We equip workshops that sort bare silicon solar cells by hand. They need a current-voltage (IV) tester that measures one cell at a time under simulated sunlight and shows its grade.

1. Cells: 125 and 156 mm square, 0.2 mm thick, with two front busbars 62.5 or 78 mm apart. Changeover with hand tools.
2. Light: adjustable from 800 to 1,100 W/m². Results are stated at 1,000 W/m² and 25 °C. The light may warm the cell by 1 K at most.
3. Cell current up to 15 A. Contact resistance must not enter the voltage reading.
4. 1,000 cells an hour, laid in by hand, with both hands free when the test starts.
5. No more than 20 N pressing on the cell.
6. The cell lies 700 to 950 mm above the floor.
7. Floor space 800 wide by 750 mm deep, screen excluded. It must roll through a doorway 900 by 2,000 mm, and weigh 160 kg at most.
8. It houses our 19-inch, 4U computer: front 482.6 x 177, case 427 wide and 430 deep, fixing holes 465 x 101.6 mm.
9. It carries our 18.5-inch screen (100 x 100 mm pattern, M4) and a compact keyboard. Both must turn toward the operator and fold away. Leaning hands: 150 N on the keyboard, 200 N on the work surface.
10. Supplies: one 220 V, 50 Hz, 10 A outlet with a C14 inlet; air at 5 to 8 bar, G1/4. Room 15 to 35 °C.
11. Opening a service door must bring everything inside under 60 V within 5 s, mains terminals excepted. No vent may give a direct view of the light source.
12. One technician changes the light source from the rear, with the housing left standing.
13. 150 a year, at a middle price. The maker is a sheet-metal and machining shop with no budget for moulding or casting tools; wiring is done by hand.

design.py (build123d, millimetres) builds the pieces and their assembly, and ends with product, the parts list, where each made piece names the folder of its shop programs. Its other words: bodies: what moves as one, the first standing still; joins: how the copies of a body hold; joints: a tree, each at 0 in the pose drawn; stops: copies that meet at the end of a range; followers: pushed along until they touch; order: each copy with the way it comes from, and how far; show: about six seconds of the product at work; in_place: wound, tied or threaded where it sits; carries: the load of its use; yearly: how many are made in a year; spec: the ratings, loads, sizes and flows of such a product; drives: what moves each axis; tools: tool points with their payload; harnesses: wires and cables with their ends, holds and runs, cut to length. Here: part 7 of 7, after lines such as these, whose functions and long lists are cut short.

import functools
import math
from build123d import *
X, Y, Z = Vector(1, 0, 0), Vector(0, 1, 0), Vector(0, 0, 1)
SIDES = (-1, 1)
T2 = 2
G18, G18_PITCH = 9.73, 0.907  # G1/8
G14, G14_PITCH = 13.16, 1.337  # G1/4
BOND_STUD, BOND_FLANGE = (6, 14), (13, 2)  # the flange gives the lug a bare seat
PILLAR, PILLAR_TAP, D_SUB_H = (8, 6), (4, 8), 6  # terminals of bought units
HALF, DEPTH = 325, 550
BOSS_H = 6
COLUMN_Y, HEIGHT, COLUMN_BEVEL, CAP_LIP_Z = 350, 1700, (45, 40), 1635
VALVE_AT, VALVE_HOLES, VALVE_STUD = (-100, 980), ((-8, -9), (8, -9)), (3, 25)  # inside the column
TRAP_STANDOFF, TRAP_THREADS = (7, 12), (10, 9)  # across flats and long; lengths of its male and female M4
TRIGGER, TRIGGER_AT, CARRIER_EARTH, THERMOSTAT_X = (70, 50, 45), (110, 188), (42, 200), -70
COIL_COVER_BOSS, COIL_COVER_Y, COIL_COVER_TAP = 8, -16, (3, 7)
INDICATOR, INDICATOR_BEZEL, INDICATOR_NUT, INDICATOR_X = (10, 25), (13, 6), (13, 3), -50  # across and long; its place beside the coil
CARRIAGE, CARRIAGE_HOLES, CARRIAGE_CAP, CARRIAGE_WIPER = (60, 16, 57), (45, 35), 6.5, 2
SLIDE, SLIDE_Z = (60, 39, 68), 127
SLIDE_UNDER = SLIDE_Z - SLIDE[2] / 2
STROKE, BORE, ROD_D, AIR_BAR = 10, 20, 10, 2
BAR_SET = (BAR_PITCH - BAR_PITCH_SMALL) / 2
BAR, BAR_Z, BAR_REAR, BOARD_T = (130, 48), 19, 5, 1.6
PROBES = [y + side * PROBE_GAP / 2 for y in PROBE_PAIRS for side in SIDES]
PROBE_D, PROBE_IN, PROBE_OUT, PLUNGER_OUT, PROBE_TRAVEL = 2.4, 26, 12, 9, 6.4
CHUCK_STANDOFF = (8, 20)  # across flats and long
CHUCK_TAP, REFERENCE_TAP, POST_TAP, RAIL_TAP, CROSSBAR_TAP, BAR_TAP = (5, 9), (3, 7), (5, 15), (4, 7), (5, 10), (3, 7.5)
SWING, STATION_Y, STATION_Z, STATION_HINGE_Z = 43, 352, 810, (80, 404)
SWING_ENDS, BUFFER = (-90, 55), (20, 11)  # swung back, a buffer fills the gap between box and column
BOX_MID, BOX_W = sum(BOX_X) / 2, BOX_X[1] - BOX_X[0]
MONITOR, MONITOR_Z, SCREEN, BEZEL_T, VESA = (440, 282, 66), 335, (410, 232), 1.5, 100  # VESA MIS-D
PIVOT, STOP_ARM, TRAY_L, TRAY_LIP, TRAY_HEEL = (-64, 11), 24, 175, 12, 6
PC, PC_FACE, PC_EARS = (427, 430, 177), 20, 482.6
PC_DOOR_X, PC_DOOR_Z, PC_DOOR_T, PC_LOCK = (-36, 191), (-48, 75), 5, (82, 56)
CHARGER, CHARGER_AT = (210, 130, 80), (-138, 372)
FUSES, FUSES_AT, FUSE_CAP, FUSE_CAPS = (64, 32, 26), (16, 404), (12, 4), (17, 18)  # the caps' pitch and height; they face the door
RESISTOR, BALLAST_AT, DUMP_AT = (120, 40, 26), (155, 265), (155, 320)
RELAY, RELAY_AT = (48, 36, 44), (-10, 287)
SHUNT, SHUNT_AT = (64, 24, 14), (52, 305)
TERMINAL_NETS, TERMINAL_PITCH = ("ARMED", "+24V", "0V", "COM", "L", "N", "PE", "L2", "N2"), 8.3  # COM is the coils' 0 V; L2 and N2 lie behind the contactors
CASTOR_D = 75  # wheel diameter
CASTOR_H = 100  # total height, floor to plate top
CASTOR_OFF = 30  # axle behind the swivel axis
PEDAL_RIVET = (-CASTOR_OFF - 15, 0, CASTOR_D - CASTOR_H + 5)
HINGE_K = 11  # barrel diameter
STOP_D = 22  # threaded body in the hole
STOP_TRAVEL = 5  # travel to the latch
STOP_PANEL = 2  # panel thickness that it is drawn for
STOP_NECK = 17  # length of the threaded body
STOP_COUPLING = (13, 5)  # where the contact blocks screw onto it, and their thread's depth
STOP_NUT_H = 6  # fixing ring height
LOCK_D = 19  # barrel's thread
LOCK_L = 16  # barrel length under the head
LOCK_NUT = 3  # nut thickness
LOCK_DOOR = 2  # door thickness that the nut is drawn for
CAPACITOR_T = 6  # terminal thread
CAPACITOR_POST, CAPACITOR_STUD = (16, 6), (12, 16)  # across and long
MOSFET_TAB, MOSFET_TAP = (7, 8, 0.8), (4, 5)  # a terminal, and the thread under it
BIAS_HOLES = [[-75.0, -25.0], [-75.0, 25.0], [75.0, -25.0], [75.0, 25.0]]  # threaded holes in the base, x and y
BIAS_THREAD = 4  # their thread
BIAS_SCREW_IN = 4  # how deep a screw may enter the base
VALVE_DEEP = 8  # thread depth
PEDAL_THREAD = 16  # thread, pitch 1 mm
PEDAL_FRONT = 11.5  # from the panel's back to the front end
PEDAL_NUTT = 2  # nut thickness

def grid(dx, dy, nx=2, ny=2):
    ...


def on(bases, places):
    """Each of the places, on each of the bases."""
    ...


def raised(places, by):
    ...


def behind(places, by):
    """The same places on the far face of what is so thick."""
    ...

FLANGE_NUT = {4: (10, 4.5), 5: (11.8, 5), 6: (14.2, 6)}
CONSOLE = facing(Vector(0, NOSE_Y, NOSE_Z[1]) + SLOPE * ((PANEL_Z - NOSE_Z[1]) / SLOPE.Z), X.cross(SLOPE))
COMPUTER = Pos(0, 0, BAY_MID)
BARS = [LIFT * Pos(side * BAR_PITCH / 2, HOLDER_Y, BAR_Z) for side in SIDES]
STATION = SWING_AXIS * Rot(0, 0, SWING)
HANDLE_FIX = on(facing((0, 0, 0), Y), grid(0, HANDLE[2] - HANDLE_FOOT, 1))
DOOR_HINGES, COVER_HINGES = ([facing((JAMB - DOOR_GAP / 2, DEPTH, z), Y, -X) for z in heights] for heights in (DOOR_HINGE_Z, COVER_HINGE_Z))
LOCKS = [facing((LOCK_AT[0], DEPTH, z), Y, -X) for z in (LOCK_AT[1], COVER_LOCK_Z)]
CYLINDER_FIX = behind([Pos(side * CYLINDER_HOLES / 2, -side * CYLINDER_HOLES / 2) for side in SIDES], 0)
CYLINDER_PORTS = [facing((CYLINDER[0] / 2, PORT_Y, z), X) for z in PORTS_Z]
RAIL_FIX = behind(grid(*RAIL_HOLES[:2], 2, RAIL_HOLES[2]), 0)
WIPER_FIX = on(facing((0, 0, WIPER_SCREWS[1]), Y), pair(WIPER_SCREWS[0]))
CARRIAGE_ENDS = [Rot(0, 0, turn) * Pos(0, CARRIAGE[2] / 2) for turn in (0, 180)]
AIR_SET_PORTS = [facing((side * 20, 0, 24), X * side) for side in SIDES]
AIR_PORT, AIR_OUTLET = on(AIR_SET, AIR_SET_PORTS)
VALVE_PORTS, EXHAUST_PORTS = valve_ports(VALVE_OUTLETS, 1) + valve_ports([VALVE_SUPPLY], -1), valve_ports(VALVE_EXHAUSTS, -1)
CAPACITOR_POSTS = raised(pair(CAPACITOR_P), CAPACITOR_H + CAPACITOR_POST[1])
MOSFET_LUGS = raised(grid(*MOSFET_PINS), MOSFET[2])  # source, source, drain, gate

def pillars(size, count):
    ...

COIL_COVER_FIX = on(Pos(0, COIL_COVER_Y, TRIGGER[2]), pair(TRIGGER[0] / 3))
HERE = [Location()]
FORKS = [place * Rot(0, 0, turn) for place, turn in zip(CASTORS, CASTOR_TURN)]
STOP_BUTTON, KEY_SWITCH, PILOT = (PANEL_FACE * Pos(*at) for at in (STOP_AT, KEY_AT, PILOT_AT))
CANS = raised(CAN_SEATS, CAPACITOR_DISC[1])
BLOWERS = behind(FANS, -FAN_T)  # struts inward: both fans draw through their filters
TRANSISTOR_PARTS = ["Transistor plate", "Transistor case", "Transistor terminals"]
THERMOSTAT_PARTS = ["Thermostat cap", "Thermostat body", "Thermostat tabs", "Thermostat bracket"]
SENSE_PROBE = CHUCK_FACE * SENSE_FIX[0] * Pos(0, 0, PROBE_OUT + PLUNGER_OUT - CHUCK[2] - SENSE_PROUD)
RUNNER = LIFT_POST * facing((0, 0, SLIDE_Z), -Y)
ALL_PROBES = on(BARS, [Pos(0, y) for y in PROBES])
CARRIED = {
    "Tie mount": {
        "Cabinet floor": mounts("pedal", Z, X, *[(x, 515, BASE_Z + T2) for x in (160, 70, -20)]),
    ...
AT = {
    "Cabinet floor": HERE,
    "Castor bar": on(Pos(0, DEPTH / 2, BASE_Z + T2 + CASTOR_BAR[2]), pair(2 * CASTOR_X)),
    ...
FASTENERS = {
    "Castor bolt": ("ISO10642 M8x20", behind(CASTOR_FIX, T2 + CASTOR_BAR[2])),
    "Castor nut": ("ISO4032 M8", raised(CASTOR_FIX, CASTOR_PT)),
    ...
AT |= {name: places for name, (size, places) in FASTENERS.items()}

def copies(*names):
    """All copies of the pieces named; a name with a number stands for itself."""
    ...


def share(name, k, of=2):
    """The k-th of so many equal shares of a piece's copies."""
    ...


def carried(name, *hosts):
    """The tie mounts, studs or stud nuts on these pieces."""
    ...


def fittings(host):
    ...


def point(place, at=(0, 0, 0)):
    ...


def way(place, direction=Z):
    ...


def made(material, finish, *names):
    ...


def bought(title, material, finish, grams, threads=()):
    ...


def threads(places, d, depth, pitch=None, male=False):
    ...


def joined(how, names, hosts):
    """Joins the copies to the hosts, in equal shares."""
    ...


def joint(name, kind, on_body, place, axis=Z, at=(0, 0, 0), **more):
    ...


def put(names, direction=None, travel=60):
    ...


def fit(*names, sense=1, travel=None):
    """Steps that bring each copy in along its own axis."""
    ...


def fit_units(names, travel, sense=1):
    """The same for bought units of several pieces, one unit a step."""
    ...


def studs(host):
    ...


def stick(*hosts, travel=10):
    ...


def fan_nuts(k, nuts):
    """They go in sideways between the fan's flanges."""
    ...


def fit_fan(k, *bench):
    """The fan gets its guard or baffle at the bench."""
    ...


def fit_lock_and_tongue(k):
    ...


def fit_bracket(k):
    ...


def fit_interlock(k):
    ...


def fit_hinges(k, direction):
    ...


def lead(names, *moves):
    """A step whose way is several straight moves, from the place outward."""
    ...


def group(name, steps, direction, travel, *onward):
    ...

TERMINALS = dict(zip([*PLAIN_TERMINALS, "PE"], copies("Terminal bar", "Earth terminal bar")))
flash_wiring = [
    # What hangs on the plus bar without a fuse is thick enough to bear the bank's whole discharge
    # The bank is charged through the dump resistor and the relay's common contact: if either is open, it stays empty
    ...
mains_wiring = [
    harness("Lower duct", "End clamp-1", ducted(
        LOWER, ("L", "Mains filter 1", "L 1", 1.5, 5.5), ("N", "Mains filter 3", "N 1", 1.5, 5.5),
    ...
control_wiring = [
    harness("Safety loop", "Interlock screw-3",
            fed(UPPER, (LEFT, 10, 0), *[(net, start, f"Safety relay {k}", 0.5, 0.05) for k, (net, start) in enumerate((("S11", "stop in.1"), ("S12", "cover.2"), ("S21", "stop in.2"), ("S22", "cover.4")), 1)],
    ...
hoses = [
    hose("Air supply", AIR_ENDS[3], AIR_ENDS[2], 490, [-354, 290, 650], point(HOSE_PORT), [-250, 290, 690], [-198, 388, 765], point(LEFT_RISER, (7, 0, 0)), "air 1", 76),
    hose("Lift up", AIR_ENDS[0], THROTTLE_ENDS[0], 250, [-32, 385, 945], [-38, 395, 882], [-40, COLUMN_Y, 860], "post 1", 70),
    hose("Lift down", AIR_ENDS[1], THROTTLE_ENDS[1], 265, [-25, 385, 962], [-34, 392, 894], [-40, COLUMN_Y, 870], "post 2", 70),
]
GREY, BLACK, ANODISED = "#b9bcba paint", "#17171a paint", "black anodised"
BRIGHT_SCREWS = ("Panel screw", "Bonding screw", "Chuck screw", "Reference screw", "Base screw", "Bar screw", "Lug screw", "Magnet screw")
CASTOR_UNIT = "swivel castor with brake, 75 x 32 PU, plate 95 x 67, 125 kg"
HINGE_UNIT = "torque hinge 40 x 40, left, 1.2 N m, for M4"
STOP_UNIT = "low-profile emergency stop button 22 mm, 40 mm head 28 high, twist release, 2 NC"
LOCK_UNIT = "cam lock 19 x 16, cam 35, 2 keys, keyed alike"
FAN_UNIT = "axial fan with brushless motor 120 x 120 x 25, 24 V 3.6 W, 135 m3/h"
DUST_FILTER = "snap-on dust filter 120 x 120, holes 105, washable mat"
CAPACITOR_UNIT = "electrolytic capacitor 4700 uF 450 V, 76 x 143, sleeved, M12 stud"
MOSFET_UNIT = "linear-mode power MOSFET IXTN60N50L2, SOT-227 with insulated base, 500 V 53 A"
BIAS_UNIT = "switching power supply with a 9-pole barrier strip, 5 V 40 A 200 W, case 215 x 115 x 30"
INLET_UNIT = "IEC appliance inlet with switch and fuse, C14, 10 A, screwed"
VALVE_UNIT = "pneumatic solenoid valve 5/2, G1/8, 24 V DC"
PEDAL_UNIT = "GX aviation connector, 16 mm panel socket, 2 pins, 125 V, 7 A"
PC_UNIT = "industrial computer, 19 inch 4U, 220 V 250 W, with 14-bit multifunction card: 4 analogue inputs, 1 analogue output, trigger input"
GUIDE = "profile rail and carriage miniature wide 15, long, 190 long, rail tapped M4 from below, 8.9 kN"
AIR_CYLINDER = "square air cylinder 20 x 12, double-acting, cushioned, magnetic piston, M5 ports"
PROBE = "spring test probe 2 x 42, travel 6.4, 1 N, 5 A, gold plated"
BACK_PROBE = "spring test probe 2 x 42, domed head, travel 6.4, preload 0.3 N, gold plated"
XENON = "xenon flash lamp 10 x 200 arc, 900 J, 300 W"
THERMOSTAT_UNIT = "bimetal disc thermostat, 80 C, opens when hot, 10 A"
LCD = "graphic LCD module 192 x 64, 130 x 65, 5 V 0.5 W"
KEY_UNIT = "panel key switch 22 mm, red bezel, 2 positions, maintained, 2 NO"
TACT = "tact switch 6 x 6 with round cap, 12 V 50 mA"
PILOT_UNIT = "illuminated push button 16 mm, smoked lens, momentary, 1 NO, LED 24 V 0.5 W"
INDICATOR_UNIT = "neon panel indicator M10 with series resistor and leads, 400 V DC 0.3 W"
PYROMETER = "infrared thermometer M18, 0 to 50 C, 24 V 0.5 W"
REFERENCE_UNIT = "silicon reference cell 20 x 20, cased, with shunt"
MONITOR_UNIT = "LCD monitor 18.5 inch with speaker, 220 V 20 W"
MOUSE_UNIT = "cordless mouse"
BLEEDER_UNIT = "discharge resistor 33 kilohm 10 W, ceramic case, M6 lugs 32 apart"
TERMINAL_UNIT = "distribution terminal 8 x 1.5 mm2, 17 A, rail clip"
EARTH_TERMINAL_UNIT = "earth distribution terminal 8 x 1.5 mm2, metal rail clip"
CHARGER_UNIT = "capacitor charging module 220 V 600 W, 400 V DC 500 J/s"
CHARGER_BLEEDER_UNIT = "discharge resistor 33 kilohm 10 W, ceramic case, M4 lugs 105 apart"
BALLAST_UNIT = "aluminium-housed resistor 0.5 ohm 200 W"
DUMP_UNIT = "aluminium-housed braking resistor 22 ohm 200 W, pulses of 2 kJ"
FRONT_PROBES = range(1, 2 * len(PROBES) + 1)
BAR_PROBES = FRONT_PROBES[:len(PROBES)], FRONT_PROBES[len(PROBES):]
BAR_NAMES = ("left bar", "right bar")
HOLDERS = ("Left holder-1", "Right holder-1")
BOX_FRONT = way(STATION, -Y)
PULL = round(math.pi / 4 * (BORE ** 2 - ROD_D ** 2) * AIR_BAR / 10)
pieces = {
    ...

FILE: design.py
    **made("PTFE", "white plastic", "Lamp holder"),
    **made("quartz glass", "clear", "Diffuser"),
    **made("foam", "white rubber", "Filter gasket"),  # soft closed-cell silicone sponge for 200 C, 0.04 MPa when squeezed by a third
    **made("FR4", "#12a078 plastic", "Probe bar", "Key board", "Load board", "Timing board", "Regulator board", "Pass board"),
    **{name: {"bought": size} | ({"finish": "zinc steel"} if name in BRIGHT_SCREWS else {}) for name, (size, places) in FASTENERS.items()},
    **{name: bought(f"toothed flange lock nut M{d}, DIN 6923", "steel", "zinc steel", grams, threads(behind(HERE, 0), d, FLANGE_NUT[d][1]))
       for name, d, grams in (("Chassis stud nut", 4, 1.2), ("Earth nut", 5, 1.9), ("Stud nut", 6, 3.8))},
    "Chuck washer": bought("large washer 4.3 x 12 x 1, ISO 7093", "stainless steel", "stainless steel", 0.8),
    "Cell stop": bought("nylon socket cap screw M3 x 6", "PA6", "#e4dcc0 plastic", 0.1, threads(HERE, 3, 6, male=True)),
    "Castor plate": bought(CASTOR_UNIT, "zinc steel", "#1f7a64 paint", 178),
    "Castor fork": bought(CASTOR_UNIT, "zinc steel", "#1f7a64 paint", 232),
    "Castor wheel": bought(CASTOR_UNIT, "rubber", "#a9a9a2 plastic", 110),
    "Castor pedal": bought(CASTOR_UNIT, "zinc steel", "black lacquer", 39),
    "Hinge fixed leaf": bought(HINGE_UNIT, "zinc die-cast", "black powder coated", 32.5),
    "Hinge moving leaf": bought(HINGE_UNIT, "zinc die-cast", "black powder coated", 26.6),
    "Hinge pin": bought(HINGE_UNIT, "stainless steel 303", "stainless steel", 6),
    "Stop body": bought(STOP_UNIT, "PA6", "light grey plastic", 14, threads(HERE, STOP_D, STOP_NECK, 1.5, True)),
    "Stop head": bought(STOP_UNIT, "PA6", "#a8161c plastic", 14),
    "Stop nut": bought(STOP_UNIT, "PA6", "grey plastic", 4, threads(raised(HERE, -STOP_PANEL), STOP_D, STOP_NUT_H, 1.5)),
    "Stop contacts": bought(STOP_UNIT, "PA6", "grey plastic", 28, threads(raised(HERE, -STOP_COUPLING[0]), STOP_D, STOP_COUPLING[1], 1.5)),
    "Lock barrel": bought(LOCK_UNIT, "zinc die-cast", "chrome", 17.6, threads(HERE, LOCK_D, LOCK_L, 1, True)),
    "Lock plug": bought(LOCK_UNIT, "zinc die-cast, with a zinc steel cam", "zinc steel", 22.5),
    "Lock nut": bought(LOCK_UNIT, "zinc steel", "zinc steel", 3.2, threads(raised(HERE, -LOCK_DOOR), LOCK_D, LOCK_NUT, 1)),
    "Fan frame": bought(FAN_UNIT, "pbt, glass-filled", "black plastic", 101.5),
    "Fan rotor": bought(FAN_UNIT, "pbt, glass-filled, on a steel ring magnet", "dark grey plastic", 70),
    "Capacitor can": bought(CAPACITOR_UNIT, "aluminium", "aluminium", 790, threads(HERE, *CAPACITOR_STUD, 1.75, True)),
    "Capacitor sleeve": bought(CAPACITOR_UNIT, "PVC", "#1c3c8c plastic", 23),
    "Capacitor insulator": bought("insulating shoulder washer for M12 capacitor studs, 56 x 2", "PA6", "white plastic", 5.5),
    "Capacitor nut": bought("nylon cap nut for M12 capacitor studs", "PA6", "white plastic", 4.3, threads(behind(HERE, 0), CAPACITOR_STUD[0], 13, 1.75)),
    "Capacitor terminals": bought(CAPACITOR_UNIT, "tinned brass", "tin", 17.6, threads(CAPACITOR_POSTS, CAPACITOR_T, CAPACITOR_POST[1])),
    "Transistor plate": bought(MOSFET_UNIT, "nickel-plated copper", "nickel", 16),
    "Transistor case": bought(MOSFET_UNIT, "epoxy", "black plastic", 12.5, threads(raised(MOSFET_LUGS, -MOSFET_TAB[2]), *MOSFET_TAP)),
    "Transistor terminals": bought(MOSFET_UNIT, "nickel-plated copper", "nickel", 1.2),
    "Bias supply": bought(BIAS_UNIT, "aluminium", "aluminium", 625, threads(behind([Pos(*at) for at in BIAS_HOLES], 0), BIAS_THREAD, BIAS_SCREW_IN)),
    "Bias terminals": bought(BIAS_UNIT, "PA6", "black plastic", 35),
    "Bias terminal cover": bought(BIAS_UNIT, "PC", "clear", 2.6),
    "Inlet body": bought(INLET_UNIT, "PA6", "black plastic", 28),
    "Inlet rocker": bought(INLET_UNIT, "PC", "red plastic", 1.5),
    "Valve body": bought(VALVE_UNIT, "aluminium", "aluminium", 58, threads(VALVE_PORTS + EXHAUST_PORTS, G18, VALVE_DEEP, G18_PITCH)),
    "Valve ends": bought(VALVE_UNIT, "PA6", "black plastic", 8),
    "Valve coil": bought(VALVE_UNIT, "pa6 over copper", "black plastic", 55),
    "Pedal shell": bought(PEDAL_UNIT, "zinc alloy, nickel plated", "nickel", 9.6, threads(behind(HERE, 0), PEDAL_THREAD, PEDAL_FRONT, 1, True)),
    "Pedal insert": bought(PEDAL_UNIT, "phenolic", "black plastic", 1.2),
    "Pedal pins": bought(PEDAL_UNIT, "brass, silver plated", "brass", 0.9),
    "Pedal nut": bought(PEDAL_UNIT, "brass, nickel plated", "nickel", 1.4, threads(raised(HERE, T2 + PEDAL_NUTT), PEDAL_THREAD, PEDAL_NUTT, 1)),
    "Computer": bought(PC_UNIT, "steel", "#b4b4b2 paint", 11500),
    "Computer inlet": bought(PC_UNIT, "PA6", "black plastic", 9),
    "Computer handle": bought(PC_UNIT, "ABS", "#b4ccd2 plastic", 70, threads(HANDLE_FIX, 3, 8)),
    "Handle screw": bought(PC_UNIT, "steel", "zinc steel", 0.5, threads(raised(HERE, -T2), 3, 6, male=True)),
    "Drive door": bought(PC_UNIT, "ABS", "#b4b4b2 paint", 100),
    "Wide pane": bought(PC_UNIT, "acrylic", "#14120c plastic", 16),
    "Narrow pane": bought(PC_UNIT, "acrylic", "#14120c plastic", 7),
    "Drive lock": bought(PC_UNIT, "zinc", "chrome", 16, threads(HERE, 12, 15, 1, True)),
    "Drive lock nut": bought(PC_UNIT, "steel", "zinc steel", 2, threads(raised(HERE, 3), 12, 3, 1)),
    "Monitor": bought(MONITOR_UNIT, "ABS", "black plastic", 1900, threads(behind(grid(VESA, VESA), 0), 4, 10)),
    "Screen": bought(MONITOR_UNIT, "glass", "#242426 plastic", 350),
    "Keyboard": bought("compact USB keyboard 5 V 0.3 W", "ABS", "#38383c plastic", 420),
    "Mouse base": bought(MOUSE_UNIT, "ABS", "black plastic", 35),
    "Mouse shell": bought(MOUSE_UNIT, "ABS", "#a8a8b0 plastic", 40),
    "Display": bought(LCD, "FR4", "black plastic", 60),
    "Display glass": bought(LCD, "glass", "#39447c plastic", 20),
    "Panel boss": bought("tapped weld stud M3, 5 x 6", "mild steel S235", "steel", 0.7, threads(behind(HERE, BOSS_H), 3, BOSS_H - 1)),
    "Menu switch": bought(TACT, "PA6", "black plastic", 0.2),
    "Menu key": bought(TACT, "PA6", "dark grey plastic", 0.2),
    "Key switch": bought(KEY_UNIT, "PA6", "#a81c24 plastic", 12, threads(HERE, STOP_D, STOP_NECK, 1.5, True)),
    "Key plug": bought(KEY_UNIT, "zinc", "chrome", 17),
    "Key nut": bought(KEY_UNIT, "PA6", "grey plastic", 4, threads(raised(HERE, -T2), 22, STOP_NUT_H, 1.5)),
    "Key contacts": bought(KEY_UNIT, "PA6", "grey plastic", 28, threads(raised(HERE, -STOP_COUPLING[0]), STOP_D, STOP_COUPLING[1], 1.5)),
    "Pilot lamp": bought(PILOT_UNIT, "PC", "#10141c plastic", 10, threads(HERE, 16, 32, 1, True)),
    "Pilot lens": bought(PILOT_UNIT, "PC", "#10141c plastic", 0.8),
    "Pilot nut": bought(PILOT_UNIT, "PA6", "black plastic", 1, threads(raised(HERE, 4), 16, 4, 1)),
    "Interlock": bought("tongue-operated safety interlock switch 30 x 30 x 60, 2 NC with direct opening to IEC 60947-5-1, 250 V 4 A", "PA6-GF30", "red plastic", 75),
    "Interlock tongue": bought("coded interlock tongue 13 x 44, angled, for doors from 200 radius", "stainless steel", "stainless steel", 16),
    "Air inlet": bought("adapter G1/8 male to G1/4 female, 16 bar", "brass", "nickel", 19, threads(HERE, G18, 6, G18_PITCH, True) + threads(raised(HERE, 14), G14, 11, G14_PITCH)),
    "Valve stud": bought("weld stud M3 x 25, copper plated", "mild steel S235", "copper", 1.3, threads(raised(HERE, VALVE_STUD[1]), *VALVE_STUD, male=True)),
    "Air regulator": bought("air filter-regulator G1/8 with gauge and bracket, for 10 bar, outlet 0.02 to 0.2 MPa", "aluminium", "light grey paint", 240, threads(AIR_SET_PORTS, G18, 8, G18_PITCH)),
    "Air fitting": bought("push-in fitting G1/8, 6 mm tube, straight, 10 bar", "brass", "nickel", 14, threads(HERE, G18, 6, G18_PITCH, True)),
    "Throttle": bought("one-way flow control elbow M5, 6 mm push-in, 10 bar", "PBT-GF30", "black plastic", 8, threads(HERE, 5, 4, male=True)),
    "Silencer": bought("sintered exhaust silencer G1/8", "brass", "brass", 9, threads(HERE, G18, 6, G18_PITCH, True)),
    "Grommet": bought("rubber grommet for a 28 mm hole, 28 x 23, 1.5 mm panel", "rubber", "black rubber", 2) | {"flexible": True},
    "Hose grommet": bought("rubber grommet for a 16 mm hole, 16 x 8, 1.5 mm panel", "rubber", "black rubber", 1) | {"flexible": True},
    "Swing buffer": bought("self-adhesive rubber buffer 20 x 11", "rubber", "black rubber", 3.3),
    "Edge strip": bought("rubber edge protecting strip, 1.5 mm panel, 445 long", "rubber", "black rubber", 8) | {"flexible": True},
    "Fan guard": bought("wire finger guard 120 x 120, holes 105", "steel", "chrome", 30),
    "Trap standoff": bought("male-female hexagon standoff M4 x 12 + 10, 7 across flats, steel", "steel", "blackened steel", 4,
                            threads(HERE, 4, TRAP_THREADS[0], male=True) + threads(raised(HERE, TRAP_STANDOFF[1]), 4, TRAP_THREADS[1])),
    "Dust filter base": bought(DUST_FILTER, "ABS", "black plastic", 13),
    "Dust filter mat": bought(DUST_FILTER, "open-cell PU foam", "dark grey rubber", 2),
    "Dust filter cap": bought(DUST_FILTER, "ABS", "black plastic", 14),
    "Bond stud": bought("large-flange earthing weld stud M6 x 12, flange 13 x 2, copper plated", "mild steel S235", "copper", 4.3, threads(raised(HERE, BOND_STUD[1]), BOND_STUD[0], BOND_STUD[1] - BOND_FLANGE[1], male=True)),
    "Chuck standoff": bought("male-female hexagon standoff M5 x 20 + 7, 8 across flats, brass", "brass", "nickel", 9, threads(HERE, 5, 7, male=True) + threads(raised(HERE, CHUCK_STANDOFF[1]), 5, 10)),
    "Tie mount": bought("self-adhesive cable tie mount 20 x 12", "PA6", "black plastic", 0.6),
    "Device rail": bought("mounting rail 35 x 7.5, 300 long", "steel", "zinc steel", 105),
    "Wire duct": bought("slotted wire duct with lid 25 x 40, 300 long", "PVC", "grey plastic", 65),
    "Breaker": bought("circuit breaker 2-pole C10 230 V, rail clip", "PA6", "white plastic", 135),
    "Mains filter": bought("mains filter 250 V 10 A, moulded case, rail clip", "PA6", "light grey plastic", 280),
    "Contactor": bought("slim contactor, 2 NO 230 V 10 A and 1 NC mirror contact, coil 24 V DC, rail clip", "PA6", "grey plastic", 130),
    "Control supply": bought("rail power supply 24 V 2.5 A 60 W, rail clip", "PC", "grey plastic", 330),
    "Safety relay": bought("safety relay 24 V, two channels, monitored manual reset, 3 NO outputs, rail clip", "PA6", "yellow plastic", 193),
    "Terminal": bought(TERMINAL_UNIT, "PA6", "grey plastic", 10),
    "Terminal bar": bought(TERMINAL_UNIT, "brass", "tin", 18),
    "Earth terminal": bought(EARTH_TERMINAL_UNIT, "PA6", "green plastic", 10),
    "Earth terminal bar": bought(EARTH_TERMINAL_UNIT, "brass", "tin", 20),
    "End clamp": bought("rail end clamp 8 wide, rail clip", "PA6", "grey plastic", 9),
    "Charger": bought(CHARGER_UNIT, "aluminium", "aluminium", 1975),
    "Charger inlet": bought(CHARGER_UNIT, "PA6", "black plastic", 9),
    "Charger terminals": bought(CHARGER_UNIT, "phenolic", "black plastic", 25, threads(pillars(CHARGER, 2), *PILLAR_TAP)),
    "Charger bleeder": bought(CHARGER_BLEEDER_UNIT, "steatite", "white ceramic", 9),
    "Charger bleeder lug": bought(CHARGER_BLEEDER_UNIT, "brass", "tin", 1),
    "Ballast resistor": bought(BALLAST_UNIT, "aluminium", "aluminium", 258),
    "Ballast terminals": bought(BALLAST_UNIT, "phenolic", "black plastic", 12, threads(pillars(RESISTOR, 2), *PILLAR_TAP)),
    "Dump resistor": bought(DUMP_UNIT, "aluminium", "aluminium", 258),
    "Dump terminals": bought(DUMP_UNIT, "phenolic", "black plastic", 12, threads(pillars(RESISTOR, 2), *PILLAR_TAP)),
    "Bleed resistor": bought(BLEEDER_UNIT, "steatite", "white ceramic", 9),
    "Bleed lug": bought(BLEEDER_UNIT, "brass", "tin", 1),
    "Dump relay": bought("DC changeover relay 450 V 20 A, with 1 NC mirror contact, coil 24 V 3 W", "PA6", "black plastic", 145, threads(pillars(RELAY, 3), *PILLAR_TAP)),
    "Fuse block": bought("two-way fuse block with screw caps and 6 x 32 fuses, 4 A and 0.5 A, 500 V DC", "phenolic", "black plastic", 70, threads(pillars(FUSES, 4), *PILLAR_TAP)),
    "Shunt": bought("four-terminal current shunt 5 milliohm 10 W, moulded case", "phenolic", "black plastic", 60, threads(pillars(SHUNT, 4), *PILLAR_TAP)),
    "Trigger transformer": bought("series trigger coil for flash lamps, potted, 15 kV, loss 5 W", "epoxy", "black plastic", 450, threads(pillars(TRIGGER, 3), *PILLAR_TAP) + threads(COIL_COVER_FIX, *COIL_COVER_TAP)),
    "Charge indicator": bought(INDICATOR_UNIT, "PC", "red plastic", 4, threads(HERE, *INDICATOR, 1, True)),
    "Indicator nut": bought(INDICATOR_UNIT, "PA6", "black plastic", 0.3, threads(behind(HERE, 0), INDICATOR[0], INDICATOR_NUT[1], 1)),
    "Flash lamp": bought(XENON, "quartz glass", "clear", 24),
    "Lamp electrode": bought(XENON, "nickel", "nickel", 15),
    "Starting wire": bought("soft nickel wire 0.4", "nickel", "nickel", 0.5),
    "Lamp clip": bought("spring clip for 7 mm lamp caps, nickel plated", "beryllium copper", "nickel", 1.1) | {"flexible": True},
    "Thermostat cap": bought(THERMOSTAT_UNIT, "aluminium", "aluminium", 0.8),
    "Thermostat body": bought(THERMOSTAT_UNIT, "phenolic", "black plastic", 2.4),
    "Thermostat tabs": bought(THERMOSTAT_UNIT, "tinned brass", "tin", 1.4),
    "Thermostat bracket": bought(THERMOSTAT_UNIT, "zinc steel", "zinc steel", 1.5),
    "Spectrum filter": bought("AM1.5 spectrum filter, coated glass 220 x 220 x 3", "glass", "clear", 325),
    "Flash screen": bought("grey tinted acrylic screen 490 x 330 x 3, cut and drilled", "acrylic", "clear", 577),
    "Filter spacer": bought("aluminium spacer 4.3 x 8 x 10", "aluminium", "aluminium", 1),
    "Tray magnet": bought("countersunk ferrite pot magnet 18 x 5, 14 N", "steel", "nickel", 7),
    "Thermometer": bought(PYROMETER, "stainless steel", "stainless steel", 90, threads(raised(HERE, 35), 18, 80, 1, True)),
    "Thermometer nut": bought(PYROMETER, "stainless steel", "stainless steel", 8, threads(raised(HERE, 4), 18, 4, 1)),
    "Reference cell": bought(REFERENCE_UNIT, "aluminium", ANODISED, 30),
    "Reference window": bought(REFERENCE_UNIT, "glass", "#141a30 plastic", 2),
    "Guide rail": bought(GUIDE, "bearing steel", "ground steel", 570, threads(RAIL_FIX, *RAIL_TAP)),
    "Carriage": bought(GUIDE, "bearing steel", "ground steel", 205, threads(raised(grid(*CARRIAGE_HOLES), CARRIAGE[1]), 4, 4.5) + threads(on(CARRIAGE_ENDS, WIPER_FIX), 3, 5)),
    "Carriage cap": bought(GUIDE, "acetal (POM)", "#1c9468 plastic", 4),
    "Carriage wiper": bought(GUIDE, "rubber NBR", "#a03028 plastic", 1),
    "Lift cylinder": bought(AIR_CYLINDER, "aluminium", "aluminium", 150, threads(CYLINDER_FIX, 4, 9) + threads(CYLINDER_PORTS, 5, 4.5)),
    "Cylinder rod": bought(AIR_CYLINDER, "stainless steel", "stainless steel", 36, threads(raised(HERE, SLIDE_UNDER), 6, 12)),
    "Reed switch": bought("reed switch for a 4 mm cylinder groove with clip, 24 V", "PA6", "black plastic", 2),
    **dict.fromkeys(["Probe receptacle", "Sense receptacle"], bought("test probe receptacle 2.4 x 37 with press ring, solder cup, gold plated", "nickel silver", "gold", 0.5)),
    "Probe barrel": bought(PROBE, "phosphor bronze", "gold", 0.4),
    "Probe plunger": bought(PROBE, "beryllium copper", "gold", 0.35),
    "Sense barrel": bought(BACK_PROBE, "phosphor bronze", "gold", 0.4),
    "Sense plunger": bought(BACK_PROBE, "beryllium copper", "gold", 0.35),
}

product = {
    "name": "Solar cell IV tester",
    "yearly": 150,
    "pieces": pieces,
    "bodies": {
        "frame": ["Cabinet floor-1"],
        "lift": copies("Carriage", "Carriage cap", "Carriage wiper", "Wiper screw", "Slide block", "Slide screw", "Crossbar", "Crossbar screw", "Clamp washer", "Clamp screw", "Cylinder rod", "Rod button"),
        **{name: [HOLDERS[k], *share("Probe bar", k), *share("Bar screw", k), *share("Lug screw", k), *share("Lug nut", k), *[f"Probe {part}-{n}" for part in ("receptacle", "barrel") for n in BAR_PROBES[k]]] for k, name in enumerate(BAR_NAMES)},
        **{f"probe {n}": [f"Probe plunger-{n}"] for n in FRONT_PROBES},
        "back probe": ["Sense plunger-1"],
        "monitor": copies("Monitor box", "Box beam", "Pivot plate", "Monitor frame", "Box liner", "Monitor", "Screen", "Monitor screw", "Frame screw", "Frame nut", "Tray pin",
                          "Magnet post", "Tray magnet", "Magnet screw", "Magnet post screw", "Swing buffer", "Grommet-6", *fittings("Monitor box"),
                          *share("Hinge moving leaf", 1, 3), *share("Box hinge screw", 1), *share("Box hinge nut", 1)),
        "tray": copies("Keyboard tray", "Keyboard", "Mouse fence", "Rear mouse fence", "Fence stud", "Fence nut", "Mouse base", "Mouse shell"),
        "door": copies("Rear door", "Lock barrel-1", "Lock nut-1", "Fan frame-1", "Fan guard", "Fan guard screw", "Fan guard nut", "Dust filter base-1", "Dust filter mat-1", "Dust filter cap-1",
                       *fittings("Rear door"), *share("Fan screw", 0), *share("Fan nut", 0), "Interlock tongue-1", *share("Tongue stud", 0), *share("Tongue nut", 0),
                       *share("Hinge moving leaf", 0, 3), *share("Door hinge screw", 1), *share("Door hinge nut", 1)),
        "door lock": ["Lock plug-1"],
        "cover": copies("Column cover", "Lock barrel-2", "Lock nut-2", *fittings("Column cover"), "Interlock tongue-2", *share("Tongue stud", 1), *share("Tongue nut", 1),
                        *share("Hinge moving leaf", 2, 3), *share("Cover hinge screw", 1), *share("Cover hinge nut", 1)),
        "cover lock": ["Lock plug-2"],
        "drive door": copies("Drive door", "Wide pane", "Narrow pane", "Drive lock", "Drive lock nut"),
        "stop button": ["Stop head-1"],
        "key": ["Key plug-1"],
        "cabinet fan": ["Fan rotor-1"],
        "lamp fan": ["Fan rotor-2"],
        **{f"swivel {n}": [f"Castor fork-{n}"] for n in range(1, 5)},
        **{f"brake {n}": [f"Castor pedal-{n}"] for n in range(1, 5)},
        **{f"wheel {n}": [f"Castor wheel-{n}"] for n in range(1, 5)},
    },
    "joins": [
        # Outside corners are TIG welded and ground flush; lapped pieces are plug or stitch welded.
        *joined("weld", ["Castor bar", "Cabinet front", "Left side", "Right side", "Rear sill"], ["Cabinet floor"]),
        *[join for side in ("Left side", "Right side") for join in joined("weld", ["Cabinet front", "Rear sill", "Rear header"], [side])],
        *joined("weld", ["Ledge"], ["Left side", "Right side"] * 2),
        *joined("weld", ["Rack rail", "Bay sill"], ["Cabinet front"]),
        *[join for sill in copies("Bay sill") for join in joined("weld", ["Rack rail"], [sill])],
        *joined("weld", [*share("Door keeper", 0), "Switch bracket-1"], ["Left side"]),
        *joined("weld", ["Left cheek", "Right cheek", "Stiffener", "Worktop pad"], ["Worktop"]),
        *[join for cheek in ("Left cheek", "Right cheek") for join in joined("weld", ["Stiffener"], [cheek])],
        *joined("weld", ["Column cap", "Column foot", *share("Door keeper", 1), "Switch bracket-2", "Swing stop", "Valve stud"], ["Column"]),
        *joined("weld", ["Carrier guide"], ["Hood deck"]),
        *[join for side in ("Left hood side", "Right hood side") for join in joined("weld", ["Hood shell", "Hood deck"], [side])],
        *joined("weld", ["Worktop pad"], ["Left cheek", "Right cheek"]),
        *joined("weld", ["Box beam", "Pivot plate"], ["Monitor box"]),
        *[join for name, how in (("Bond stud", "weld"), ("Tie mount", "glue")) for host in CARRIED[name] for join in joined(how, carried(name, host), [host])],
        *joined("weld", ["Panel boss"], ["Control plate"]),
        *joined("press", ["Shelf nut"], ["Ledge"]),
        *joined("press", ["Rack nut"], ["Rack rail"]),
        *joined("press", ["Panel nut"], ["Cabinet front"]),
        *joined("press", ["Door hinge nut"], ["Right side", "Rear door"]),
        *joined("press", ["Earth stud", "Inlet nut"], ["Rear sill"]),
        *joined("press", ["Chassis nut", "Chassis stud", "Regulator standoff"], ["Flash chassis"]),
        *joined("press", ["Board standoff", "Gear plate nut"], ["Control shelf"]),
        *joined("press", ["Device nut"], ["Gear plate"]),
        *joined("press", ["Air set nut"], ["Left side"]),
        *joined("press", ["Worktop nut"], ["Left cheek", "Right cheek"]),
        *joined("press", ["Bonding nut"], ["Left cheek", "Right cheek"]),
        *joined("press", ["Chuck nut"], ["Worktop"]),
        *joined("press", ["Cover nut"], ["Bank guard"]),
        *joined("press", ["Cover hinge nut"], ["Column", "Column cover"]),
        *joined("press", ["Interlock nut"], ["Switch bracket"]),
        *joined("press", ["Tongue stud"], ["Rear door", "Column cover"]),
        *joined("press", ["Box hinge nut"], ["Column", "Monitor box"]),
        *joined("press", ["Hood nut"], ["Left hood side", "Right hood side"]),
        *joined("press", ["Flash screen nut"], ["Hood shell"]),
        *joined("press", ["Mirror stud", "Carrier nut"], ["Hood deck"]),
        *joined("press", ["Thermostat stud"], ["Reflector"]),
        *joined("press", ["Thermometer bracket nut"], ["Thermometer bracket"]),
        *joined("press", ["Frame nut"], ["Monitor frame", "Box liner"]),
        *joined("press", ["Fence stud"], ["Keyboard tray"]),

        *joined("solder", ["Probe receptacle"], ["Probe bar"]),
        *joined("press", ["Probe barrel"], ["Probe receptacle"]),  # a spring waist grips it, and it pulls out for changing
        *joined("press", ["Sense sleeve", "Sense receptacle", "Sense barrel"], ["Chuck", "Sense sleeve", "Sense receptacle"]),
        *joined("solder", ["Menu switch"], ["Key board"]),
        *joined("clamp", ["Breaker", "Mains filter", "Control supply", "Contactor", "Safety relay", "Terminal", "Earth terminal", "End clamp"], ["Device rail"]),
        ["Reed switch-1", "Lift cylinder-1", "clamp"],
        *joined("snap", ["Dust filter cap"], ["Dust filter base"]),
        *joined("snap", ["Lamp electrode"], ["Lamp clip"]),
        ["Starting wire-1", "Flash lamp-1", "tie"],
        *joined("glue", ["Swing buffer"], ["Monitor box"]),
        ["Pedal insert-1", "Pedal shell-1", "press"],
        ["Pedal pins-1", "Pedal insert-1", "press"],
        ["Rating plate-1", "Right side-1", "glue"],
        ["Reference window-1", "Reference cell-1", "glue"],
        *joined("glue", ["Wide pane", "Narrow pane"], ["Drive door"]),
        ["Keyboard-1", "Keyboard tray-1", "glue"],  # double-sided foam tape
        ["Mouse base-1", "Keyboard tray-1", "rests"],  # with the tray shut it lies on the rear fence, against the liner
    ],
    "joints": [
        joint("lift", "slide", "frame", RUNNER, Y, range=[-STROKE, 0]),
        *[joint(name, "slide", "lift", BARS[k], X * -SIDES[k], (0, 0, SLIDE_Z - BAR_Z), range=[0, BAR_SET], holds_by=[share("Clamp washer", k)[0], HOLDERS[k]]) for k, name in enumerate(BAR_NAMES)],
        *[joint(f"probe {n}", "slide", BAR_NAMES[n > len(PROBES)], ALL_PROBES[n - 1], range=[0, PROBE_TRAVEL]) for n in FRONT_PROBES],
        joint("back probe", "slide", "frame", SENSE_PROBE, range=[0, PROBE_TRAVEL], holds_by="load"),  # the cell presses it flush against its own spring
        joint("monitor", "hinge", "frame", STATION, at=(0, 0, STATION_HINGE_Z[0]), range=[limit - SWING for limit in SWING_ENDS], holds_by=["Hinge fixed leaf-3", "Hinge moving leaf-3"]),
        joint("tray", "hinge", "monitor", STATION, -X, (BOX_MID, *PIVOT), range=[0, 90], holds_by="hand"),  # shut, the magnet holds it
        joint("door", "hinge", "frame", DOOR_HINGES[0], -Y, (0, 0, HINGE_K / 2), range=[0, 180], holds_by=["Hinge fixed leaf-1", "Hinge moving leaf-1"]),
        joint("door lock", "hinge", "door", LOCKS[0], range=[-90, 0]),
        joint("cover", "hinge", "frame", COVER_HINGES[0], -Y, (0, 0, HINGE_K / 2), range=[0, 180], holds_by=["Hinge fixed leaf-5", "Hinge moving leaf-5"]),
        joint("cover lock", "hinge", "cover", LOCKS[1], range=[-90, 0]),
        joint("drive door", "hinge", "frame", COMPUTER, X, (0, PC_FACE + PC_DOOR_T / 2, PC_DOOR_Z[0] + PC_DOOR_T / 2), range=[0, 90], holds_by="hand"),
        joint("stop button", "slide", "frame", STOP_BUTTON, -Z, range=[0, STOP_TRAVEL]),
        joint("key", "hinge", "frame", KEY_SWITCH, -Z, range=[0, 90]),
        joint("cabinet fan", "hinge", "door", BLOWERS[0]),
        joint("lamp fan", "hinge", "frame", BLOWERS[1]),
        *[joint(f"swivel {n}", "hinge", "frame", fork) for n, fork in enumerate(FORKS, 1)],
        *[joint(f"wheel {n}", "hinge", f"swivel {n}", fork, Y, (-CASTOR_OFF, 0, CASTOR_D / 2 - CASTOR_H)) for n, fork in enumerate(FORKS, 1)],
        *[joint(f"brake {n}", "hinge", f"swivel {n}", fork, -Y, PEDAL_RIVET, range=[0, 15], holds_by=[f"Castor fork-{n}", f"Castor pedal-{n}"]) for n, fork in enumerate(FORKS, 1)],
    ],
    "stops": [
        {"joint": "lift", "at": -STROKE, "between": ["Slide block-1", "Stroke screw-1"]},
        {"joint": "monitor", "at": SWING_ENDS[0] - SWING, "between": ["Swing buffer-2", "Column-1"]},
        {"joint": "monitor", "at": SWING_ENDS[1] - SWING, "between": ["Swing buffer-1", "Swing stop-1"]},
        {"joint": "tray", "at": 0, "between": ["Keyboard tray-1", "Tray pin-2"]},
        {"joint": "tray", "at": 90, "between": ["Keyboard tray-1", "Tray magnet-1"]},
        {"joint": "door", "at": 0, "between": ["Rear door-1", "Door keeper-1"]},
        {"joint": "cover", "at": 0, "between": ["Column cover-1", "Door keeper-4"]},
        *[{"joint": name, "at": end, "between": [HOLDERS[k], share("Clamp screw", k)[0]]} for k, name in enumerate(BAR_NAMES) for end in (0, BAR_SET)],
    ],
    "followers": [{"joint": f"probe {n}", "between": [f"Probe plunger-{n}", "Chuck-1"], "toward": -1} for n in FRONT_PROBES],
    "drives": [
        {"joint": "lift", "by": ["Lift cylinder-1", "Cylinder rod-1"], "rated": PULL, "peak": PULL, "speed": 50, "brake": False},  # it keeps its pull for as long as air stands on it
        *[{"joint": name, "by": [f"Fan frame-{n}", f"Fan rotor-{n}"], "rated": 0.006, "peak": 0.012, "speed": 13800, "brake": False} for n, name in enumerate(("cabinet fan", "lamp fan"), 1)],
    ],
    "tools": [{"on": f"Probe bar-{k + 1}", "at": point(bar, (0, sum(PROBES) / len(PROBES), 0)), "payload_kg": 0.8} for k, bar in enumerate(BARS)],  # eight probes at 1 N
    "carries": [{"on": ["Worktop-1"], "newtons": 200}, {"on": ["Keyboard-1"], "newtons": 150}],
    "order": [
        # Cabinet weldment
        put(["Cabinet floor"]),
        put(["Castor bar"], Z),
        *group("front", [put(["Cabinet front"]), *fit("Panel nut"), put(["Rack rail"], Y), *fit("Rack nut"), put(["Bay sill"], Y)], -Y, 100),
        *group("left wall", [put(["Left side"]), *studs("Left side"), *fit("Air set nut"), put(["Ledge-1", "Ledge-3", *share("Door keeper", 0)], X), *fit_bracket(0),
                             *fit(*share("Shelf nut", 0, 4), *share("Shelf nut", 2, 4))], -X, 100),
        *group("right wall", [put(["Right side"]), *studs("Right side"), *fit(*share("Door hinge nut", 0)), put(["Ledge-2", "Ledge-4"], -X), *fit(*share("Shelf nut", 1, 4), *share("Shelf nut", 3, 4))], X, 100),
        *group("sill", [put(["Rear sill"]), *fit("Earth stud", sense=-1), *fit("Inlet nut"), *studs("Rear sill")], Y, 40),
        put(["Rear header"], Y),
        *fit_units(["Castor plate", "Castor fork", "Castor wheel", "Castor pedal"], 40, -1),
        *[put([nut], (-X, X)[k // 2 % 2], 90) for k, nut in enumerate(copies("Castor nut"))],
        *[lead(share("Castor bolt", k), Z * 110, X * -60 * side, Y * DEPTH) for k, side in enumerate(SIDES)],
        put(["Rating plate"], X), *stick("Cabinet floor", "Castor bar-1", "Cabinet front", "Left side", travel=90),
        lead(carried("Tie mount", "Right side"), (X + Y) * -20, X * -80, Y * 200),
        put(["Inlet body", "Inlet rocker"], Y),
        put(["Pedal shell", "Pedal insert", "Pedal pins"], -Y, 30),
        *fit("Pedal nut", travel=30),
        *fit("Inlet screw"),
        *fit("Earth nut", travel=20),
        *group("flash supply", [
            put(["Flash chassis"]), *fit("Chassis nut"), *fit("Regulator standoff", "Chassis stud", sense=-1), *fit("Chassis stud nut"), *stick("Flash chassis"),
            put(["Capacitor cradle"], Z), *fit("Cradle screw"),
            put(["Capacitor insulator"], Y, 10),
            *[lead(unit, Y * 17, Z * 120) for unit in zip(copies("Capacitor can"), copies("Capacitor sleeve"), copies("Capacitor terminals"))],
            *fit("Capacitor nut", travel=16), put(["Busbar"], Y, 8),
            *[put([copy, *share("Bleed lug", k, len(CANS))], Y, 15) for k, copy in enumerate(copies("Bleed resistor"))], *fit("Busbar screw", "Busbar lug screw"),
            put(["Charger", "Charger inlet", "Charger terminals"], Z), put(["Ballast resistor", "Ballast terminals"], Z), put(["Dump resistor", "Dump terminals"], Z),
            put(["Dump relay", "Fuse block", "Shunt", "Heat sink", "Regulator board"], Z),
            *fit("Unit screw", "Sink screw", "Regulator screw"), *stick("Charger"),
            *fit_units(TRANSISTOR_PARTS, 60), *fit("Transistor screw"),
            *group("pass board", [put(["Pass board"]), *fit("Pass lug screw", "Pass lug nut")], Z, 60), *fit("Pass board screw"),
            put(["Charger bleeder", "Charger bleeder lug"], Z),
            *fit("Fuse lug screw", "Charger lug screw", "Ballast lug screw", "Dump lug screw", "Shunt lug screw"),
            *group("guard", [put(["Bank guard"]), *fit("Cover nut"), *fit("Cover pin", travel=10)], Z, 120), *fit("Guard screw"),
        ], Z, 67, Y * 540),
        lead(["Chassis screw"], Z * 80, Y * 480),
        put(["Computer shelf"], Y, 540),
        *fit(*share("Shelf screw", 0)), *stick("Computer shelf"),
        *group("controls", [
            put(["Control shelf"]), *fit("Gear plate nut"), *fit("Board standoff", sense=-1),
            *group("gear plate", [put(["Gear plate"]), *fit("Device nut")], Z, 60),
            put(["Load board", "Timing board"], Z), put(["Bias supply", "Bias terminals", "Bias terminal cover"], Z),
            *fit("Board screw", "Bias screw", "Gear plate screw"), *stick("Control shelf"),
            put(["Device rail", "Wire duct"], Y), *fit("Duct screw"),
            put(["End clamp-2"], -X, 320),
            *[put([TERMINALS[net].replace(" bar", ""), TERMINALS[net]], -X, 320) for net in TERMINAL_NETS[::-1]],
            *[put([device], -X, 320) for device in ("Safety relay", "Contactor-2", "Contactor-1", "Control supply", "Mains filter", "Breaker", "End clamp-1")],
        ], Y, 540),
        *fit(*share("Shelf screw", 1)),
        *fit_interlock(0),
        # Worktop, column and hood
        *group("worktop", [
            put(["Worktop"]), *fit("Chuck nut"), *studs("Worktop"), put(["Stiffener", "Worktop pad"], -Z),
            *group("left cheek", [put(["Left cheek"]), *fit(*share("Worktop nut", 0), "Bonding nut-1")], -X, 40),
            *group("right cheek", [put(["Right cheek"]), *fit(*share("Worktop nut", 1), "Bonding nut-2")], X, 40),
            *stick("Worktop"), *fit("Grommet-7", "Grommet-8", "Edge strip", travel=10),
        ], Z, 60),
        *[lead(share("Worktop screw", k), Z * -44, X * -30 * side, Y * DEPTH) for k, side in enumerate(SIDES)],
        *fit("Bonding screw"),
        *group("column", [put(["Column"]), *studs("Column"), *fit(*share("Cover hinge nut", 0), *share("Box hinge nut", 0)), *fit("Valve stud", travel=10),
                          put(share("Door keeper", 1), X), *fit_bracket(1), put(["Swing stop"], -Y), put(["Column foot"], -Z), put(["Column cap"], Z, 80)], Z, 60),
        *fit("Column bolt"),
        *group("hood", [
            put(["Hood shell"]), *fit("Flash screen nut"),
            *group("hood left", [put(["Left hood side"]), *fit(*share("Hood nut", 0))], -X, 40),
            *group("deck", [put(["Hood deck"]), *fit("Mirror stud", sense=-1), *fit("Carrier nut"), *studs("Hood deck"), put(["Carrier guide"], Z)], X, 520),
            *group("hood right", [put(["Right hood side"]), *fit(*share("Hood nut", 1))], X, 40),
            *fit_fan(1, *fan_nuts(1, copies("Trap nut")), *fit(*share("Trap standoff", 0), travel=12), put(["Light baffle"], X), *fit(*share("Trap standoff", 1), travel=12)),
            lead(["Light trap"], X * 60, Y * 400), *fit("Trap screw"), *stick("Left hood side"),
        ], -Y, 60),
        lead(["Hood screw"], Y * 14, Z * -40, Y * 220),
        *fit_units(["Grommet"], 20)[:5], *stick("Column", travel=210),
        *group("valve", [put(["Valve body", "Valve ends", "Valve coil"]), *fit("Silencer", *copies("Air fitting")[:-1], travel=8)], Y, 210), *fit("Valve nut"),
        *group("air set", [put(["Air regulator"]), *fit("Air inlet", copies("Air fitting")[-1], travel=8)], -X, 60), *fit("Air set screw"), *fit("Hose grommet", travel=10),
        *group("thermometer", [put(["Thermometer bracket"]), *fit("Thermometer bracket nut"), *fit("Thermometer", sense=-1, travel=50), *fit("Thermometer nut", travel=46)], -Z, 120),
        *fit("Thermometer screw"),
        *group("lamp house", [
            put(["Lamp carrier"]),
            *[put([layer], Z) for layer in ("Filter gasket-1", "Spectrum filter", "Filter gasket-2", "Diffuser", "Filter gasket-3", "Filter spacer", "Filter frame")],
            *fit("Filter screw"),
            put(["Lamp holder", "Trigger transformer"], Z), *fit("Lamp holder screw", "Trigger screw"),
            put(["Lamp clip"], Z), *fit("Lamp clip screw"),
            put(["Flash lamp", "Lamp electrode"], Z), {"put": ["Starting wire-1"], "in_place": "tied"},
            *group("reflector", [put(["Reflector"]), *fit("Thermostat stud", sense=-1), *fit_units(THERMOSTAT_PARTS, 20), *fit("Thermostat nut")], Z, 160),
            *fit("Reflector screw"), *stick("Lamp carrier"),
            *fit("Lamp collar", travel=20), *fit("Collar set screw", "Collar lug screw", "Trigger lug screw", "Carrier lug screw"),
            *group("coil cover", [put(["Coil cover"]), *fit("Charge indicator", "Indicator nut", travel=30)], Z, 30), *fit("Coil cover screw"),
        ], Y, 620),
        lead(["Carrier stop screw"], Z * 24, Y * DEPTH), lead(["Carrier screw"], Z * 24, Y * DEPTH),
        put(["Tunnel mirror"], -Z, 200),
        *fit("Mirror nut", travel=220),
        *fit_interlock(1),
        # Chuck and lift
        put(["Chuck insulator"], Z),
        *group("chuck", [put(["Chuck"]), *fit("Sense sleeve", "Sense receptacle", travel=20), put(["Sense barrel", "Sense plunger"], Z, 50),
                         *fit("Chuck standoff", travel=10), *fit("Chuck terminal", "Cell stop"), put(["Chuck bush"], Z)], Z, 60),
        *fit("Chuck washer", "Chuck screw", travel=40),
        put(["Reference cell", "Reference window"], Z), *fit("Reference screw"),
        *group("lift unit", [
            put(["Lift post"]), put(["Guide rail"], -Y), *fit("Rail screw"), put(["Carriage", "Carriage cap", "Carriage wiper"], Z, 160), *fit("Wiper screw"),
            put(["Slide block"], -Y), *fit("Slide screw"),
            *group("cylinder", [put(["Lift cylinder", "Cylinder rod"]), put(["Rod button", "Reed switch"], Z, 70), *fit("Throttle", travel=10)], X, 60),
            *group("base", [put(["Lift base"]), put(["Stop block"], Z), *fit(*share("Cylinder screw", 1)), *fit("Stroke nut", "Stroke screw")], -Z, 100),
            *fit("Post screw", *share("Cylinder screw", 0)),
            put(["Crossbar"], -Y), *fit("Crossbar screw"), *stick("Lift post"),
        ], Z, 60),
        *fit("Base screw"),
        *[step for k, name in enumerate(BAR_NAMES) for step in group(name, [
            put(share("Probe bar", k)), put([f"Probe receptacle-{n}" for n in BAR_PROBES[k]], -Z, 30),
            *[put([f"Probe barrel-{n}", f"Probe plunger-{n}"], -Z, 40) for n in BAR_PROBES[k]],
            *fit(*share("Lug screw", k), *share("Lug nut", k)), put([HOLDERS[k]], X * -SIDES[k], 30), *fit(*share("Bar screw", k)),
        ], -Y, 60)],
        *fit("Clamp washer", "Clamp screw"),
        put(["Flash screen"], -Y), *fit("Flash screen screw"),
        # Computer, monitor station and covers
        put(["Computer", "Computer inlet", "Computer handle", "Handle screw", "Drive door", "Wide pane", "Narrow pane", "Drive lock", "Drive lock nut"], -Y, 560),
        *fit("Rack screw"),
        # The console goes in late: its opening is the way to the worktop's front screws and the chuck's terminals
        *group("console", [
            put(["Control plate"]), *fit("Panel boss", sense=-1, travel=10),
            *fit_units(["Display", "Display glass"], 20, -1),
            *group("keys", [put(["Key board"]), *fit_units(["Menu switch", "Menu key"], 10)], way(CONSOLE, -Z), 20),
            *fit("Display screw"),
            *fit_units(["Stop body", "Stop head"], 30), *fit_units(["Key switch", "Key plug"], 30), *fit_units(["Pilot lamp", "Pilot lens"], 45), *fit("Pilot nut", travel=45),
            *fit("Stop nut", "Key nut", "Stop contacts", "Key contacts", sense=-1, travel=20),
        ], way(CONSOLE), 70),
        *fit("Panel screw"),
        *fit_hinges(1, -X),
        *fit(*share("Box hinge screw", 0)),
        *group("station", [
            put(["Monitor box"]), put(["Box beam"], BOX_FRONT, 80), *fit("Pivot plate", travel=20),
            *studs("Monitor box"), *fit(*share("Box hinge nut", 1)), *fit("Grommet-6", "Swing buffer", travel=10), *stick("Monitor box"),
            put(["Monitor", "Screen"], BOX_FRONT, 80), *fit("Monitor screw"),
            *group("liner", [put(["Box liner"]), *fit(*share("Frame nut", 1)), *fit("Magnet post", "Tray magnet", travel=10), *fit("Magnet post screw", "Magnet screw")], BOX_FRONT, 80),
            *group("surround", [put(["Monitor frame"]), *fit(*share("Frame nut", 0))], BOX_FRONT, 60), *fit("Frame screw"),
            *group("flap", [put(["Keyboard tray"]), *fit("Fence stud", sense=-1)], BOX_FRONT, 60),
            *[lead(share("Tray pin", k), way(STATION, X * -14 * side), Vector(*BOX_FRONT) * 120 + Z * 60) for k, side in enumerate(SIDES)],
            put(["Mouse fence", "Rear mouse fence", "Keyboard"], Z, 40), *fit("Fence nut"),
        ], BOX_FRONT, 40),
        *fit(*share("Box hinge screw", 1)),
        put(["Mouse base", "Mouse shell"], Z, 40),
        lead(["Guard cover"], Y * 20, Z * 60, Y * 340), *fit("Cover screw"),
        *group("column cover", [put(["Column cover"]), *fit(*share("Cover hinge nut", 1)), *studs("Column cover"), *fit_lock_and_tongue(1)], Y, 60),
        *fit_hinges(2, Y),
        *fit("Cover hinge screw"),
        *group("rear door", [
            put(["Rear door"]), *fit(*share("Door hinge nut", 1)), *studs("Rear door"), *fit_lock_and_tongue(0),
            *fit_fan(0, put(["Fan guard"], -Y), *fan_nuts(0, copies("Fan guard nut")), *fit("Fan guard screw")), *stick("Rear door"),
        ], Y, 60),
        *fit_hinges(0, Y),
        *fit("Door hinge screw"),
        *fit("Dust filter mat", "Dust filter cap", travel=20),
    ],
    # Supplies
    #   220 V AC, 10 A: inlet with switch and fuse, breaker, filter, terminals; then computer 1.2 A, monitor 0.1 A, control supply 0.4 A
    #     and, through two contactors in series, charger 2.8 A and bias supply 1 A. Earth: inlet, sill, every door, cover and chassis.
    #   24 V DC, 2.5 A: control supply; safety relay, contactors, dump relay, fans and timing board, which feeds the other boards, valve and sensors.
    #   5 V DC, 40 A: bias supply, in series with the cell and the load board, which fuses it at 10 A.
    #   333 to 363 V DC, 500 J/s: charger, fuse, dump relay, dump resistor; capacitors, ballast, trigger coil, lamp, four transistors, shunt. The bank's
    #     voltage follows the lamp's current, 32 to 45 A for 700 to 1200 W/m2. The regulator board has a fuse of its own. When the dump relay drops,
    #     it takes the resistor off the charger and lays it across the bank, which is under 60 V in 0.8 s; the bleed resistors alone take under
    #     5 minutes. A resistor of its own empties the charger's output. A neon lamp on the trigger coil's cover shows a charge.
    # Drives and inputs
    #   Lift: air inlet, regulator, valve, two throttles; 6 mm hoses. Valve coil from the timing board, 2 x 0.25 mm2.
    #   Stop button, key and both tongue switches: in series in the two channels of the safety relay, 0.5 mm2. Its three outputs hold the first
    #     contactor with the valve, the second contactor, and the dump relay.
    #   Reset: the pilot lamp's button, in series with the mirror contacts of both contactors and of the dump relay, 0.5 mm2. Any that sticks bars it.
    #   Thermostat on the reflector: in series with the first contactor's coil, 0.5 mm2; over 80 C it stops the charger while the fans run on.
    #   Pedal, reed switch, keys, pilot lamp and display: timing board. Fans: 24 V terminals, 2 x 0.25 mm2.
    #   Probe bars, chuck, reference cell and thermometer: load board, and from there to the computer's card, whose output gives the sweep's ramp.
    #   Transistor gates, shunt, trigger coil and charger control: regulator board, fired by the timing board over 6 x 0.25 mm2.
    "harnesses": hoses + flash_wiring + mains_wiring + control_wiring,
    "show": [
        {"move": {"key": 90}, "seconds": 0.4},
        {"move": {"lift": -STROKE, "lamp fan": 360, "cabinet fan": 360}, "seconds": 1},
        {"light": True, "seconds": 0.5},
        {"move": {"lift": 0, "lamp fan": 720, "cabinet fan": 720}, "seconds": 1},
        {"move": {"monitor": -35, "drive door": 90, "left bar": BAR_SET, "right bar": BAR_SET}, "seconds": 1.2},
        {"move": {"tray": 90, "door": 100, "cover": 100}, "seconds": 1.2},
        {"move": {"tray": 0, "door": 0, "cover": 0, "monitor": 0, "drive door": 0, "left bar": 0, "right bar": 0}, "seconds": 1.2},
    ],
    "spec": {
        "size": [None, None, HEIGHT],
        "grams": 126000,
        "volts": 220, "watts": 2000, "bar": 8, "range_c": [15, 35], "wafer": 156,
        "flows": [{"of": "air", "bar": 8, "in": point(AIR_PORT, (0, 0, 12)), "out": point(AT["Air fitting"][2], (0, 0, -5)), "bore": 3}],  # from the inlet to the valve
        "mates": [["Rack rail-1", "rack 19"], ["Monitor box-1", "VESA 100"], ["Air inlet-1", "G1/4"]],
        "work": [{"drive": "lift", "by": "fluid", "out": "lift", "travel": STROKE, "newtons": len(FRONT_PROBES), "rated": PULL}],
    },
}
